**Product:** storage wheel for 24 tool holders, for the tool magazine of a machining centre

**Who needs it and why**
- Machine builders want a wheel that stores and releases tools reliably, and whose pockets a service fitter can replace one by one.

**It must fit**
- Size 40 holders (ISO 7388-1), hanging taper up. Flange 63.55 mm across and 15.9 mm thick; neck below it 50 mm at most; gauge diameter 44.45 mm; drive slots 16.1 mm wide, the shallower floor 25 mm from the axis.
- A hub above the wheel: 40 mm spigot, 84 mm flange, four M8 screws on a 70 mm circle.
- A 9.8 mm set-up pin, 200 mm from the wheel's axis, in line with a pocket.
- Three M12 lifting eyes on a 400 mm circle.
- A changer that moves holders radially. Its transfer point can be taught 300 to 340 mm from the wheel's axis.

**Targets**
- Turns inside an 820 mm guard; 18 kg at most, empty.
- 70 mm tools in all pockets, at least 10 mm apart.
- Tools up to 8 kg, 6 kg on average over a full wheel, sagging no more than 0.5 mm at the holder's axis.
- Changer force 180 N at most, in or out; height error up to 0.8 mm either way.
- Holds tools without power or play, against a 50 N outward knock.
- Drive slots within 0.25° of their set direction.
- One million changes per pocket, in coolant mist and chips, with an oil film.
- Orientation notch, 45° round from the inner drive slot, visible from above.
- Upright space for a 45 x 14 mm number label at each pocket.
- A stuck holder can be freed by hand; a damaged pocket is changed with the wheel on the machine.

**Business**
- 150 wheels a year.
- Factory cost: 700 euros. New tooling: 8,000 euros in all.

**Maker**
- A sheet-metal and machining shop. It has no hardening furnace, and one fitter assembles with hand tools.

The designer's answer:

**What the brief comes down to**

A pocket has two jobs that pull apart. It must grip an 8 kg tool without play, yet let go at 180 N. There are 24 pockets on each wheel, so every extra piece in a pocket is bought 3,600 times a year. The worst load on a pocket is 80 N of tool weight plus whatever the latch pushes while a flange passes.

**Design decisions**

1. **Holder circle: 315 mm radius.** Tools of 70 mm with 10 mm between them need 80 mm from axis to axis, so at least 80 / (2 sin 7.5°) = 306 mm. I take 315 mm, which gives 82.2 mm. The extra radius also widens the spring arms beside the flange from 7.6 to 8.7 mm. At the 340 mm limit the disc alone gains about 2 kg and the wheel passes 18 kg.

2. **Pockets of flat plates that flex up and down.** The alternative is a pair of pivoted jaws that open sideways. Neighbouring flanges are only 18.7 mm apart. For the same grip a jaw must open 4.7 mm, which leaves 7 mm for each of two adjacent jaws, and every pocket also needs pivots and coil springs. Plates flex upward, where no neighbour is in the way. Each pocket has three:
   - a support fork below the flange, which carries the weight;
   - a latch leaf round the flange, which locates and grips it;
   - a spring fork above, which covers the flange's upper face.

   The leaf alone is not enough. Its ring is wider than the flange, so behind the noses a tilting holder could rise through it.

3. **The disc's rim is the spacer.** The flange is 15.9 mm thick. A 13.9 mm rim and a 2 mm leaf set the two forks exactly that far apart at their roots, so 48 spacer bushes are saved. The disc is 550 mm across and ends just before the springs begin to bend. Between the hub seat and the rim it is 16.9 mm thick, which makes that section about 1.8 times as stiff. In aluminium 6061-T6 it weighs 10.3 kg; in steel it would weigh 30 kg.

4. **A latch that the holder opens itself.** Two noses on the leaf stand about 54 mm apart, in the way of the 63.55 mm flange. Both sides of each nose are bevelled, so the flange lifts them going in and coming out. Square-backed noses would hold harder, but they need a powered lifter at the transfer point, and the cost aim rules that out.

5. **Spring thickness and set.** The flange must pass under a 2 mm leaf that is also set 0.6° toward it, so the noses lift about 2.4 mm once the support fork has given a little.
   - I estimate the two springs at 71 N/mm together: 71 x 2.4 = about 170 N of lift force.
   - A seated holder keeps them lifted by about 0.95 mm: 71 x 0.95 = about 67 N of clamping.
   - As a plain strip bent from the screw heads, 67 mm from the noses, the leaf sees 3 x 190,000 x 2.4 x 2 / (2 x 67²) = about 305 MPa. I expect up to 490 MPa locally at the heads.
   - A 3 mm leaf would be 3.4 times as stiff, and the changer could no longer pull the holder out.

6. **Support fork: 3.5 mm, for the sake of a full wheel.** On a 3 mm fork, weight and clamp would make 144 N, taken at the holder's axis, 47 mm beyond the washers. The full 68 mm width would sag 144 x 47³ / (3 x 206,000 x 153) = 0.16 mm. With the slimmer prongs and the root I estimate 0.36 mm; the disc of a full wheel sags about 0.2 mm more, and the 0.56 mm together would miss the target. At 2 mm thick, the first figure alone becomes 0.53 mm. At 3.5 mm, with the clamp at its highest, 84 N, the sag is 0.36 x 164 / 144 x (3 / 3.5)³ + 0.2 = 0.46 mm, still to be measured on a full wheel. The extra 0.5 mm adds about 0.4 kg. The fork also gives about 0.1 mm less under a passing flange, which adds about 5% to the changer force.

7. **Keeping the angle.** A flat tongue on the leaf stands in the inner drive slot. Left as cut, at 15.9 mm, it would have play of 0.1 mm a side, which 30.7 mm from the axis allows 0.19°. Screw play adds 0.03°. Cut only 0.05 mm narrow, it would already give 0.26°, so it is cut full and ground to between 15.95 and 16 mm: 0.17° at most in a 16.1 mm slot, for one more grinding step on each leaf. That is the slot's lower limit; at the upper one, 16.28 mm, even this tongue gives 0.34°, so the widest slot to be held must be settled with the machine builder.

8. **Placing the pockets.** The leaf's root is an arc of 250 mm radius that butts on a turned shoulder of the disc, which fixes its radius and aim. The shoulder is 1 mm high, lower than the leaf, so the spring fork passes over it. Rim holes of 6.1 mm keep the M6 screws on pitch.

9. **Lead-in.** The support fork's tips turn 20° away from the flange and take a holder up to 1.6 mm low. The leaf's fingers are creased 10° away and take one about 1 mm high. The spring fork's ears are bent 25° away, so the flange cannot catch on them.

**Making the pieces**

- **Tooling:** 3,600 of each plate a year does not carry three blanking dies within 8,000 euros. All outlines are laser cut, and only simple forming tools are bought.
- **Carrier disc:** laser blank from 20 mm plate, turned on both sides. Bore, hub seat, shoulder and upper rim face are turned in one chucking, so the pockets run true to the hub. Holes are drilled from one side and deburred on both.
- **Support fork and spring fork:** spring steel strip bought hardened and tempered, since there is no furnace. Such strip cracks in tight bends, so inside radii are four to five thicknesses. Both are tumbled and blackened.
- **Latch leaf:** stainless spring steel 301, because its ground bevels rub on every change and a black finish would wear off. It is formed with one 10 mm radius, ground on the bevels and the tongue's flanks, tumbled and passivated. Its set is gauged at the noses to 0.15 mm.

**Bought parts**

- 48 slotted pan head screws M6 x 30, class 4.8, with locking patch; 48 wide washers; 48 nuts. The stack with its nut is 27.4 mm, so a 25 mm screw is too short.
- At 4.5 Nm a screw clamps with 4.5 / (0.2 x 0.006) = 3.75 kN. A passing 8 kg holder pries about 1 kN on each.

**Order of assembly**

1. Centre the disc by its bore, hub side accessible.
2. Lay a latch leaf on the rim, tips curled toward the rim.
3. Lay the spring fork on it, number tab away from the disc.
4. Push two screws through; add the support fork, washers and nuts from the other side.
5. Push the leaf against the shoulder and tighten. Repeat for 24 pockets.
6. Oil the noses and try every pocket with a master holder.

**Check against the brief**

| Target | Verdict |
|---|---|
| 820 mm guard | Met: 745 mm over the finger tips |
| 18 kg | Met: 16.5 kg |
| Tool spacing; transfer point | Met: 12.2 mm between 70 mm tools; 315 mm |
| Holder, hub, pin, lifting eyes | Met: 51 mm opening for the neck, 46 mm for the taper; 40 H8 bore, 85 mm seat, four M8; 10 mm hole; three 14 mm holes |
| Sag 0.5 mm at 8 kg | To be tested on a full wheel; estimate 0.26 mm in the support fork plus 0.2 mm in the disc |
| Changer force 180 N | To be tested; estimate 95 N in and 130 N out when oiled, 160 N out if friction rises to 0.2 |
| Height error 0.8 mm | Low: met, 1.6 mm. High: to be tested, about 1 mm |
| No power, no play | No power: met. Play: to be tested; clamp 45 to 84 N over the tolerances |
| 50 N knock | To be tested; a holder should start to move at 80 N |
| Slots within 0.25° | 16.1 mm slot: to be tested, 0.17° at most. 16.28 mm slot: missed, 0.34°; the widest slot to be held is still to be settled with the machine builder |
| One million changes; mist and chips | To be tested |
| Notch visible | Met: open window in the spring fork, 6 mm wide, over the flange's edge at 45° from the inner drive slot |
| Label 45 x 14 mm | Met: flat face 52 x 16 mm |
| Freeing by hand | Missed: both curled tips must be lifted 5 mm, with about 110 N, still to be tried. That takes both hands and leaves an 8 kg tool free to slide out and fall, so the fitter needs a loose lever, still to be worked out, that lifts both tips with one hand, leaves the other for the tool and lets the latch close when released |
| Pocket changed in place | Met: two nuts, and two new screws for their locking patch |
| 700 euros; 8,000 euros tooling | Not costed; served by laser-cut plates, the rim as spacer and no lifter. Pieces, assembly and forming tools must be priced before release |

**Trade-offs, one still open**

- Latching depends on friction. With poor oiling, a holder let go 1.5 mm short stays there, latched, so the changer must push it fully home.
- The grip is springy. A 60 N side push 180 mm below the flange tilts a tool by an estimated 4°, though it stays latched. At that height it swings 180 x tan 4° = 12.6 mm, more than the 12.2 mm between 70 mm tools, and could strike its neighbour. This is open: the machine builder must say what side forces the tools see, and if they come near 60 N, the support fork and springs must be made stiffer.
- Pockets differ slightly sideways, so each is tried with the master holder at set-up.

**A tool that can fall**

The model that follows has no lever for freeing a stuck holder. That holds up the wheel's release, because a falling tool can injure the fitter.

design.py (build123d, millimetres) builds the pieces and their assembly, and ends with product, the parts list, where each made piece names the folder of its shop programs. Its other words: bodies: what moves as one, the first standing still; after: joints that move first; order: each copy with the way it comes from, and how far; show: about six seconds of the product at work; stands: false if it is held, hung or bolted down; mounted: what a wall, door or bench holds; spins: how it spins; part_of: the larger machine; limbs: a latch, tab or flap that bends as part of its piece; carries: the load of its use; yearly: how many are made in a year; spec: the ratings, loads, sizes and flows of such a product.

FILE: design.py
"""Tool changer carousel disc with 24 pockets for ISO 7388-1 size 40 (SK40) holders.

 In the machine it hangs the other way up: a holder's flange rests on the
support fork and its taper stands through the spring fork. Pushed in, the flange lifts the latch leaf and the
spring fork by the leaf's two bevelled noses. These come down behind its widest place and stay on its edge,
so that both springs clamp it to the support fork and draw it to the back of the leaf's ring."""
from collections import namedtuple
from math import radians, sqrt, tan

from build123d import *


POCKETS = 24
PITCH = 360 / POCKETS
FIRST_POCKET = -90
OVERALL_D = 745
POCKET_R = 315  # to the holder's axis

# Holder, ISO 7388-1 size 40
FLANGE_D, FLANGE_T = 63.55, 15.9
GAUGE_D, NECK_D = 44.45, 50
DRIVE_SLOT_W, DRIVE_SLOT_FLOOR = 16.1, 25  # the shallower of the two

# Carrier disc
DISC_D = 550  # ends between the plates
FACE_D, FACE_STEP = 480, 1.5
SHOULDER_H, UNDERCUT_W, UNDERCUT_DEPTH = 1, 1, 0.3  # the leaves' roots butt on it, which sets their radius and aim
RIM_HOLE = 6.1  # close on the screws, which set the pitch
BORE_D = 40  # turned to H8, on the hub's spigot
HUB_SEAT_D = 85  # level with the rim
HUB_CIRCLE, HUB_HOLES, HUB_THREAD = 70, 4, 8  # M8 through
LIFT_CIRCLE, LIFT_HOLES, LIFT_D = 400, 3, 14
HOLE_ANGLE = 18.75  # first hub hole and first lifting hole
HOME_ANGLE, HOME_D = -30, 10  # on the lifting holes' circle, in line with a pocket
EDGE_BREAK = 0.5  # on bore and rim

# All three plates of a pocket: the origin is on the holder's axis, +x points outward
ROOT = -65
SLIT = 1  # between neighbours
SCREW_X, SCREW_Y, SCREW_HOLE = -56, 23, 6.2
CORNER = 1.5
SHOULDER_R = POCKET_R + ROOT

# Support fork
SUPPORT_T = 3.5
SUPPORT_TIP, SUPPORT_TIP_Y, TIP_CORNER = 9.5, 39.5, 0.5  # without the length of the tips' bend
NECK_R = (NECK_D + 1) / 2
MOUTH_FLARE = 1
TIP_X, TIP_ANGLE, TIP_R = 8, 20, 15  # the tips turn away from the flange and lead a low holder in

# Both springs are set toward the support fork, just beyond the rim, and gauged at the noses to 0.15.
# A seated holder keeps them lifted by 0.95 and is clamped with 67 N; passing the noses it lifts them 2.4 with 170 N.
# Oiled, it snaps in with about 95 N and out with 130 N; the leaf then sees 490 MPa at most, the fork 345.
SET_X, SET_ANGLE = -39, 0.6
FLEX_X, LATCH_LIFT = -49, 2.5  # root, and degrees of a hinge that lifts the noses clear

# Latch leaf
LEAF_T, LEAF_BEND_R = 2, 10  # one radius for all its bends
RING_R = (FLANGE_D + 0.25) / 2  # the set's bend brings its back, which is the holder's stop, up to the flange
NOSE_ARC_R, NOSE_ARC, NOSE_R = 26, 37, 5  # the ring closes in toward each nose, which reaches 0.6 over the seated flange
BEVEL_ANGLE, BEVEL_LAND, BEVEL_RUN_OUT = 55, 0.3, 6  # ramps on both sides of the noses
RAMP_X, RAMP_ANGLE = 22, 10  # the fingers open the mouth to a high holder
FINGER_END, FINGER_Y = 39.5, 33  # without the length of the creases
CURL_ANGLE, CURL_LEG = 64, 2.5
KEY_W, KEY_X = DRIVE_SLOT_W - 0.125, -DRIVE_SLOT_FLOOR - 0.5  # tongue in the holder's drive slot, ground to 15.95 to 16
KEY_LEAD, KEY_TAPER, KEY_RELIEF = 2, 1, 3

# Spring fork
FORK_T, FORK_BEND_R = 1.2, 5  # one radius for all its bends
SEAT_R = (GAUGE_D + 1.55) / 2
TAB_W, TAB_H = 52, 21
LONG_EAR = ((13.5, 25), (21.5, 33))  # ends of the crease
SHORT_EAR = ((17, -34), (9.5, -26.5))
LONG_BULGE, SHORT_BULGE = (12, 39), (9.5, -39.5)  # on the prongs' curved backs
EAR_ANGLE, EAR_LEG = 25, 4
WINDOW_X, WINDOW_Y, WINDOW_R = -23.5, -22, 3  # centre of its round end; it shows the holder's orientation notch

# Screw ISO 1580 M6x30, washer ISO 7093 M6, nut ISO 4032 M6
SCREW_D, SCREW_L = 6, 30  # length
HEAD_D, HEAD_H, HEAD_R, SLOT_W, SLOT_DEPTH = 12, 3.6, 1.8, 1.6, 1.4
WASHER_D, WASHER_BORE, WASHER_T = 18, 6.4, 1.6
NUT_AF, NUT_H, NUT_CHAMFER = 10, 5.2, 0.6

# The rim and the latch leaf hold the forks' roots a flange apart; the set closes the prongs 0.5 further.
RIM_T = FLANGE_T - LEAF_T

# Heights of the undersides
FORK_Z = TAB_H
LEAF_Z = FORK_Z + FORK_T
RIM_Z = LEAF_Z + LEAF_T
SUPPORT_Z = RIM_Z + RIM_T
WASHER_Z = SUPPORT_Z + SUPPORT_T
NUT_Z = WASHER_Z + WASHER_T

SCREW_SPOTS = [(SCREW_X, -SCREW_Y), (SCREW_X, SCREW_Y)]
POCKET_ANGLES = [FIRST_POCKET + PITCH * i for i in range(POCKETS)]


def side(x):
    """Half the width that a pocket has at x."""
    return (POCKET_R + x) * tan(radians(PITCH / 2)) - SLIT / 2


# A lip is bent from the edge start-end and lies to its right; a positive angle folds it up.
Lip = namedtuple("Lip", "start end angle radius leg taper corner")

# The curls lie square to the slits.
CURL_IN = Vector(FINGER_END + (side(FINGER_END) - FINGER_Y) * tan(radians(PITCH / 2)), FINGER_Y)
CURL_OUT = Vector(FINGER_END, side(FINGER_END))
LEAF_LIPS = [
    Lip(CURL_IN, CURL_OUT, CURL_ANGLE, LEAF_BEND_R, CURL_LEG, 0, CORNER),
    Lip((CURL_OUT.X, -CURL_OUT.Y), (CURL_IN.X, -CURL_IN.Y), CURL_ANGLE, LEAF_BEND_R, CURL_LEG, 0, CORNER),
]
FORK_LIPS = [
    Lip(*LONG_EAR, -EAR_ANGLE, FORK_BEND_R, EAR_LEG, EAR_LEG, CORNER),
    Lip(*SHORT_EAR, -EAR_ANGLE, FORK_BEND_R, EAR_LEG, EAR_LEG, CORNER),
    Lip((ROOT, TAB_W / 2), (ROOT, -TAB_W / 2), -90, FORK_BEND_R, TAB_H - FORK_BEND_R, 0, CORNER),  # number tab
]

# A crease runs across the whole plate at x, and turns all that lies further out.
Crease = namedtuple("Crease", "x angle radius")

SUPPORT_TIPS = Crease(TIP_X, TIP_ANGLE, TIP_R)
LEAF_RAMP = Crease(RAMP_X, -RAMP_ANGLE, LEAF_BEND_R)
LEAF_SET = Crease(SET_X, SET_ANGLE, LEAF_BEND_R)
FORK_SET = Crease(SET_X, SET_ANGLE, FORK_BEND_R)


def bend_axis(bend, thickness, x=0):
    up = bend.angle > 0
    return Axis((x, 0, thickness + bend.radius if up else -bend.radius), (0, -1 if up else 1, 0))


def creased(plate, crease, thickness):
    across, hinge = Plane.YZ.offset(crease.x), bend_axis(crease, thickness, crease.x)
    with BuildPart() as bent:
        split(plate, across, Keep.BOTTOM)
        revolve(bent.faces().group_by(Axis.X)[-1], hinge, abs(crease.angle))
        add(split(plate, across, Keep.TOP, Mode.PRIVATE).rotate(hinge, abs(crease.angle)))
    return bent.part


def lip_root(lip):
    """The plane at the middle of the lip's edge, with x pointing out of the plate, and the edge's length."""
    start, end = Vector(lip.start), Vector(lip.end)
    return Plane((start + end) / 2, x_dir=(end - start).cross(Vector(0, 0, 1)), z_dir=(0, 0, 1)), (end - start).length


def lip_leg(lip):
    """Outline of the straight part beyond the bend."""
    half = lip_root(lip)[1] / 2
    with BuildSketch() as leg:
        Polygon((0, -half), (lip.leg, lip.taper - half), (lip.leg, half - lip.taper), (0, half), align=None)
        fillet(leg.vertices().group_by(Axis.X)[-1], lip.corner)
    return leg.sketch


def bent_lip(lip, thickness):
    root, width = lip_root(lip)
    hinge = bend_axis(lip, thickness)
    with BuildPart() as bent:
        with BuildSketch(Plane.YZ):
            Rectangle(width, thickness, align=(Align.CENTER, Align.MIN))
        revolve(axis=hinge, revolution_arc=abs(lip.angle))
        add(Solid.extrude(lip_leg(lip).face(), (0, 0, thickness)).rotate(hinge, abs(lip.angle)))
    return root.location * bent.part


def hub_side_profile():
    """Radius and height along the hub side, from the hub seat's edge to the face that carries the leaves."""
    return [(HUB_SEAT_D / 2, 0), (HUB_SEAT_D / 2, -FACE_STEP), (FACE_D / 2, -FACE_STEP), (FACE_D / 2, -SHOULDER_H),
            (SHOULDER_R, -SHOULDER_H), (SHOULDER_R, UNDERCUT_DEPTH), (SHOULDER_R + UNDERCUT_W, UNDERCUT_DEPTH), (SHOULDER_R + UNDERCUT_W, 0)]


def make_carrier_disc():
    top = RIM_T + FACE_STEP
    with BuildPart() as disc:
        with BuildSketch(Plane.XZ) as section:
            Polygon((BORE_D / 2, 0), *hub_side_profile(), (DISC_D / 2, 0), (DISC_D / 2, RIM_T), (FACE_D / 2, RIM_T),
                    (FACE_D / 2, top), (BORE_D / 2, top), align=None)
            corners = section.vertices().group_by(Axis.X)
            chamfer(corners[0] + corners[-1], EDGE_BREAK)
        revolve(axis=Axis.Z)
        with PolarLocations(HUB_CIRCLE / 2, HUB_HOLES, HOLE_ANGLE):
            Hole(HUB_THREAD / 2)
        with PolarLocations(LIFT_CIRCLE / 2, LIFT_HOLES, HOLE_ANGLE):
            Hole(LIFT_D / 2)
        with PolarLocations(LIFT_CIRCLE / 2, 1, HOME_ANGLE):
            Hole(HOME_D / 2)
        with PolarLocations(POCKET_R, POCKETS, FIRST_POCKET), Locations(*SCREW_SPOTS):
            Hole(RIM_HOLE / 2)
    return disc.part


def support_outline():
    """Its U takes the holder's neck, and its face carries the flange."""
    with BuildSketch() as plate:
        with BuildLine():
            CenterArc((0, 0), NECK_R, 90, 90)
            Polyline((0, NECK_R), (SUPPORT_TIP, NECK_R + MOUTH_FLARE), (SUPPORT_TIP, SUPPORT_TIP_Y),
                     (ROOT, side(ROOT)), (ROOT, 0), (-NECK_R, 0))
        make_face()
        mirror(about=Plane.XZ)
        fillet(plate.vertices().group_by(Axis.X)[0], CORNER)
        fillet(plate.vertices().group_by(Axis.X)[-1], TIP_CORNER)
        with Locations(*SCREW_SPOTS):
            Circle(SCREW_HOLE / 2, mode=Mode.SUBTRACT)
    return plate.sketch


def make_support_fork():
    with BuildPart() as fork:
        extrude(support_outline(), SUPPORT_T, dir=(0, 0, 1))
    return creased(fork.part, SUPPORT_TIPS, SUPPORT_T)


def nose_line():
    """From the ring's widest place, over the nose, to the end of the finger."""
    with BuildLine() as nose:
        arc = JernArc((0, RING_R), (1, 0), NOSE_ARC_R, -NOSE_ARC)
        Line(arc @ 1, CURL_IN)
        fillet(nose.vertices().sort_by(Axis.Y)[0], NOSE_R)
    return nose.line


def leaf_outline():
    """Its ring reaches past the flange's widest place; the key stands in its back, and its root fits the disc's shoulder."""
    flank, relief, back = KEY_W / 2, KEY_W / 2 + KEY_RELIEF, ROOT - 5
    ring_end = (-sqrt(RING_R**2 - relief**2), relief)
    with BuildSketch() as plate:
        with BuildLine():
            add(nose_line())
            Polyline(CURL_IN, CURL_OUT, (back, side(back)), (back, 0), (KEY_X, 0),
                     (KEY_X, flank - KEY_TAPER), (KEY_X - KEY_LEAD, flank), (-RING_R, flank))
            TangentArc((-RING_R, flank), (-RING_R, relief), tangent=(-1, 0))
            Line((-RING_R, relief), ring_end)
            RadiusArc(ring_end, (0, RING_R), RING_R)
        make_face()
        mirror(about=Plane.XZ)
        with Locations((-POCKET_R, 0)):
            Circle(SHOULDER_R, mode=Mode.SUBTRACT)
        fillet(plate.vertices().group_by(Axis.X)[0], CORNER)
        with Locations(*SCREW_SPOTS):
            Circle(SCREW_HOLE / 2, mode=Mode.SUBTRACT)
    return plate.sketch


def leaf_mouth():
    """The room between the noses; the bevels rise from its edge, and run out at its round corners."""
    with BuildSketch() as mouth:
        with BuildLine():
            add(nose_line())
            Polyline(CURL_IN, (CURL_IN.X, 0), (0, 0), (0, RING_R))
        make_face()
        mirror(about=Plane.XZ)
        corners = mouth.vertices().group_by(Axis.X)
        fillet(corners[0] + corners[-1], BEVEL_RUN_OUT)
    return mouth.sketch


def make_latch_leaf():
    with BuildPart() as leaf:
        extrude(leaf_outline(), LEAF_T, dir=(0, 0, 1))
        extrude(Pos(0, 0, BEVEL_LAND) * leaf_mouth(), LEAF_T, dir=(0, 0, 1), taper=BEVEL_ANGLE - 90, mode=Mode.SUBTRACT)
        add([bent_lip(lip, LEAF_T) for lip in LEAF_LIPS])
    return creased(creased(leaf.part, LEAF_RAMP, LEAF_T), LEAF_SET, LEAF_T)


def fork_outline():
    """Its seat goes round the big end of the taper, and its prongs lie over the flange and on the leaf's arms."""
    inner, outer = WINDOW_Y + WINDOW_R, WINDOW_Y - WINDOW_R
    seat_end = (-sqrt(SEAT_R**2 - inner**2), inner)
    with BuildSketch() as plate:
        with BuildLine():
            Polyline((0, side(0)), (ROOT, side(ROOT)), (ROOT, -side(ROOT)), (0, -side(0)))
            ThreePointArc((0, -side(0)), SHORT_BULGE, SHORT_EAR[0])
            Polyline(*SHORT_EAR, (WINDOW_X, outer))
            TangentArc((WINDOW_X, outer), (WINDOW_X, inner), tangent=(-1, 0))
            Line((WINDOW_X, inner), seat_end)
            ThreePointArc(seat_end, (-SEAT_R, 0), (0, SEAT_R))
            Polyline((0, SEAT_R), *LONG_EAR)
            ThreePointArc(LONG_EAR[1], LONG_BULGE, (0, side(0)))
        make_face()
        fillet(plate.vertices().group_by(Axis.X)[0] + [plate.vertices().sort_by_distance((*seat_end, 0))[0]], CORNER)
        with Locations(*SCREW_SPOTS):
            Circle(SCREW_HOLE / 2, mode=Mode.SUBTRACT)
    return plate.sketch


def make_spring_fork():
    with BuildPart() as fork:
        extrude(fork_outline(), FORK_T, dir=(0, 0, 1))
        add([bent_lip(lip, FORK_T) for lip in FORK_LIPS])
    return creased(fork.part, FORK_SET, FORK_T)


def make_screw():
    with BuildPart() as screw:
        Cylinder(HEAD_D / 2, HEAD_H, align=(Align.CENTER, Align.CENTER, Align.MIN))
        fillet(screw.edges().sort_by(Axis.Z)[-1], HEAD_R)
        with Locations((0, 0, HEAD_H)):
            Box(2 * HEAD_D, SLOT_W, 2 * SLOT_DEPTH, mode=Mode.SUBTRACT)
        Cylinder(SCREW_D / 2, SCREW_L, align=(Align.CENTER, Align.CENTER, Align.MAX))
        chamfer(screw.edges().sort_by(Axis.Z)[0], EDGE_BREAK)
    return screw.part


def make_washer():
    with BuildPart() as washer:
        Cylinder(WASHER_D / 2, WASHER_T, align=(Align.CENTER, Align.CENTER, Align.MIN))
        Hole(WASHER_BORE / 2)
    return washer.part


def make_nut():
    with BuildPart() as nut:
        Cylinder(NUT_AF / 2 + 2 * NUT_CHAMFER, NUT_H, align=(Align.CENTER, Align.CENTER, Align.MIN))
        chamfer(nut.edges().filter_by(GeomType.CIRCLE), 2 * NUT_CHAMFER)
        with BuildSketch():
            RegularPolygon(NUT_AF / 2, 6, major_radius=False)
        extrude(amount=NUT_H, mode=Mode.INTERSECT)
        Hole(SCREW_D / 2)
    return nut.part


if __name__ == "__main__":
    disc, support, leaf, fork = make_carrier_disc(), make_support_fork(), make_latch_leaf(), make_spring_fork()
    screw, washer, nut = make_screw(), make_washer(), make_nut()
    pockets = [Rot(0, 0, angle) * Pos(POCKET_R, 0) for angle in POCKET_ANGLES]
    bolts = [pocket * Pos(*spot) for pocket in pockets for spot in SCREW_SPOTS]
    assembly = Compound(children=[
        Location((0, 0, RIM_Z)) * disc,  # Carrier disc-1
        *[pocket * Pos(0, 0, LEAF_Z) * leaf for pocket in pockets],  # Latch leaf
        *[pocket * Pos(0, 0, FORK_Z) * fork for pocket in pockets],  # Spring fork
        *[pocket * Pos(0, 0, SUPPORT_Z) * support for pocket in pockets],  # Support fork
        *[bolt * Pos(0, 0, FORK_Z) * Rot(180, 0, 0) * screw for bolt in bolts],  # Screw
        *[bolt * Pos(0, 0, WASHER_Z) * washer for bolt in bolts],  # Washer
        *[bolt * Pos(0, 0, NUT_Z) * nut for bolt in bolts],  # Nut
    ])


def copies(name, each=1):
    return [f"{name}-{i + 1}" for i in range(POCKETS * each)]


def leaf_limb(name, copy):
    """The part that bends, on a spring plate of the pocket at the transfer point."""
    return {"name": name, "of": copy, "box": [[FLEX_X, -60, -20], [60, 60, 20]],
            "at": [0, -POCKET_R - FLEX_X, LEAF_Z], "axis": [1, 0, 0], "range": [0, LATCH_LIFT]}


TOOL_WEIGHT = 60  # newtons a pocket, toward the support fork
STACK = [("Latch leaf", 1, -1), ("Spring fork", 1, -1), ("Screw", 2, -1), ("Support fork", 1, 1), ("Washer", 2, 1), ("Nut", 2, 1)]

product = {
    "name": "Tool changer carousel disc, 24 pockets",
    "yearly": 150,
    "part_of": "machining centre",
    "pieces": {
        "Carrier disc": {"folder": "carrier_disc", "material": "aluminium 6061-T6", "finish": "aluminium"},
        "Latch leaf": {"folder": "latch_leaf", "material": "stainless spring steel 301", "finish": "stainless steel"},
        "Spring fork": {"folder": "spring_fork", "material": "spring steel", "finish": "#7a8494 blued steel"},
        "Support fork": {"folder": "support_fork", "material": "spring steel", "finish": "#7a8494 blued steel"},
        "Screw": {"bought": "slotted pan head screw ISO 1580 M6x30, class 4.8, with locking patch DIN 267-27", "material": "steel", "finish": "zinc steel", "grams": 8,
                  "threads": [{"male": True, "d": SCREW_D, "pitch": 1, "from": [0, 0, 0], "to": [0, 0, -SCREW_L]}]},
        "Washer": {"bought": "wide washer ISO 7093 M6", "material": "steel", "finish": "zinc steel", "grams": 2.8},
        "Nut": {"bought": "ISO4032 M6", "finish": "zinc steel"},
    },
    "bodies": {"carousel": ["Carrier disc-1"]},
    "spins": {"axis": [0, 0, 1], "at": [0, 0, RIM_Z]},  # not free: the machine's hub carries it and indexes it
    "limbs": [leaf_limb("latch", "Latch leaf-1") | {"after": {"spring": LATCH_LIFT}}, leaf_limb("spring", "Spring fork-1")],
    # Each leaf is pushed against the disc's shoulder while its nuts are tightened.
    "order": [{"put": ["Carrier disc-1"]}] + [{"put": copies(name, each), "from": [0, 0, way], "travel": 40} for name, each, way in STACK],
    "show": [{"move": {"spin": 360 - 2 * PITCH}, "seconds": 2.5}, {"move": {"spin": 360 - PITCH}, "seconds": 0.7},
             {"move": {"spin": 360}, "seconds": 0.7}, {"move": {"latch": LATCH_LIFT, "spring": LATCH_LIFT}, "seconds": 1},
             {"move": {"latch": 0, "spring": 0}, "seconds": 1}],
    # A full load of tools, which in the machine pulls downward.
    "carries": [{"on": copies("Support fork"), "newtons": POCKETS * TOOL_WEIGHT, "way": [0, 0, 1]}],
    "stands": False,
    "mounted": ["Carrier disc-1"],
    "spec": {
        "size": [OVERALL_D, OVERALL_D, FORK_Z + SCREW_L],
        "grams": 16500,
        "mates": [["Carrier disc-1", f"PCD {HUB_CIRCLE}"], ["Carrier disc-1", f"M{HUB_THREAD}"], ["Carrier disc-1", f"bore {BORE_D} H8"],
                  ["Latch leaf-1", "SK40 flange seat"]],
        "loads": [{"on": "Support fork-1", "newtons": 80, "way": [0, 0, 1], "at": [NECK_R + 3, -POCKET_R, SUPPORT_Z]}],  # heaviest tool
    },
}
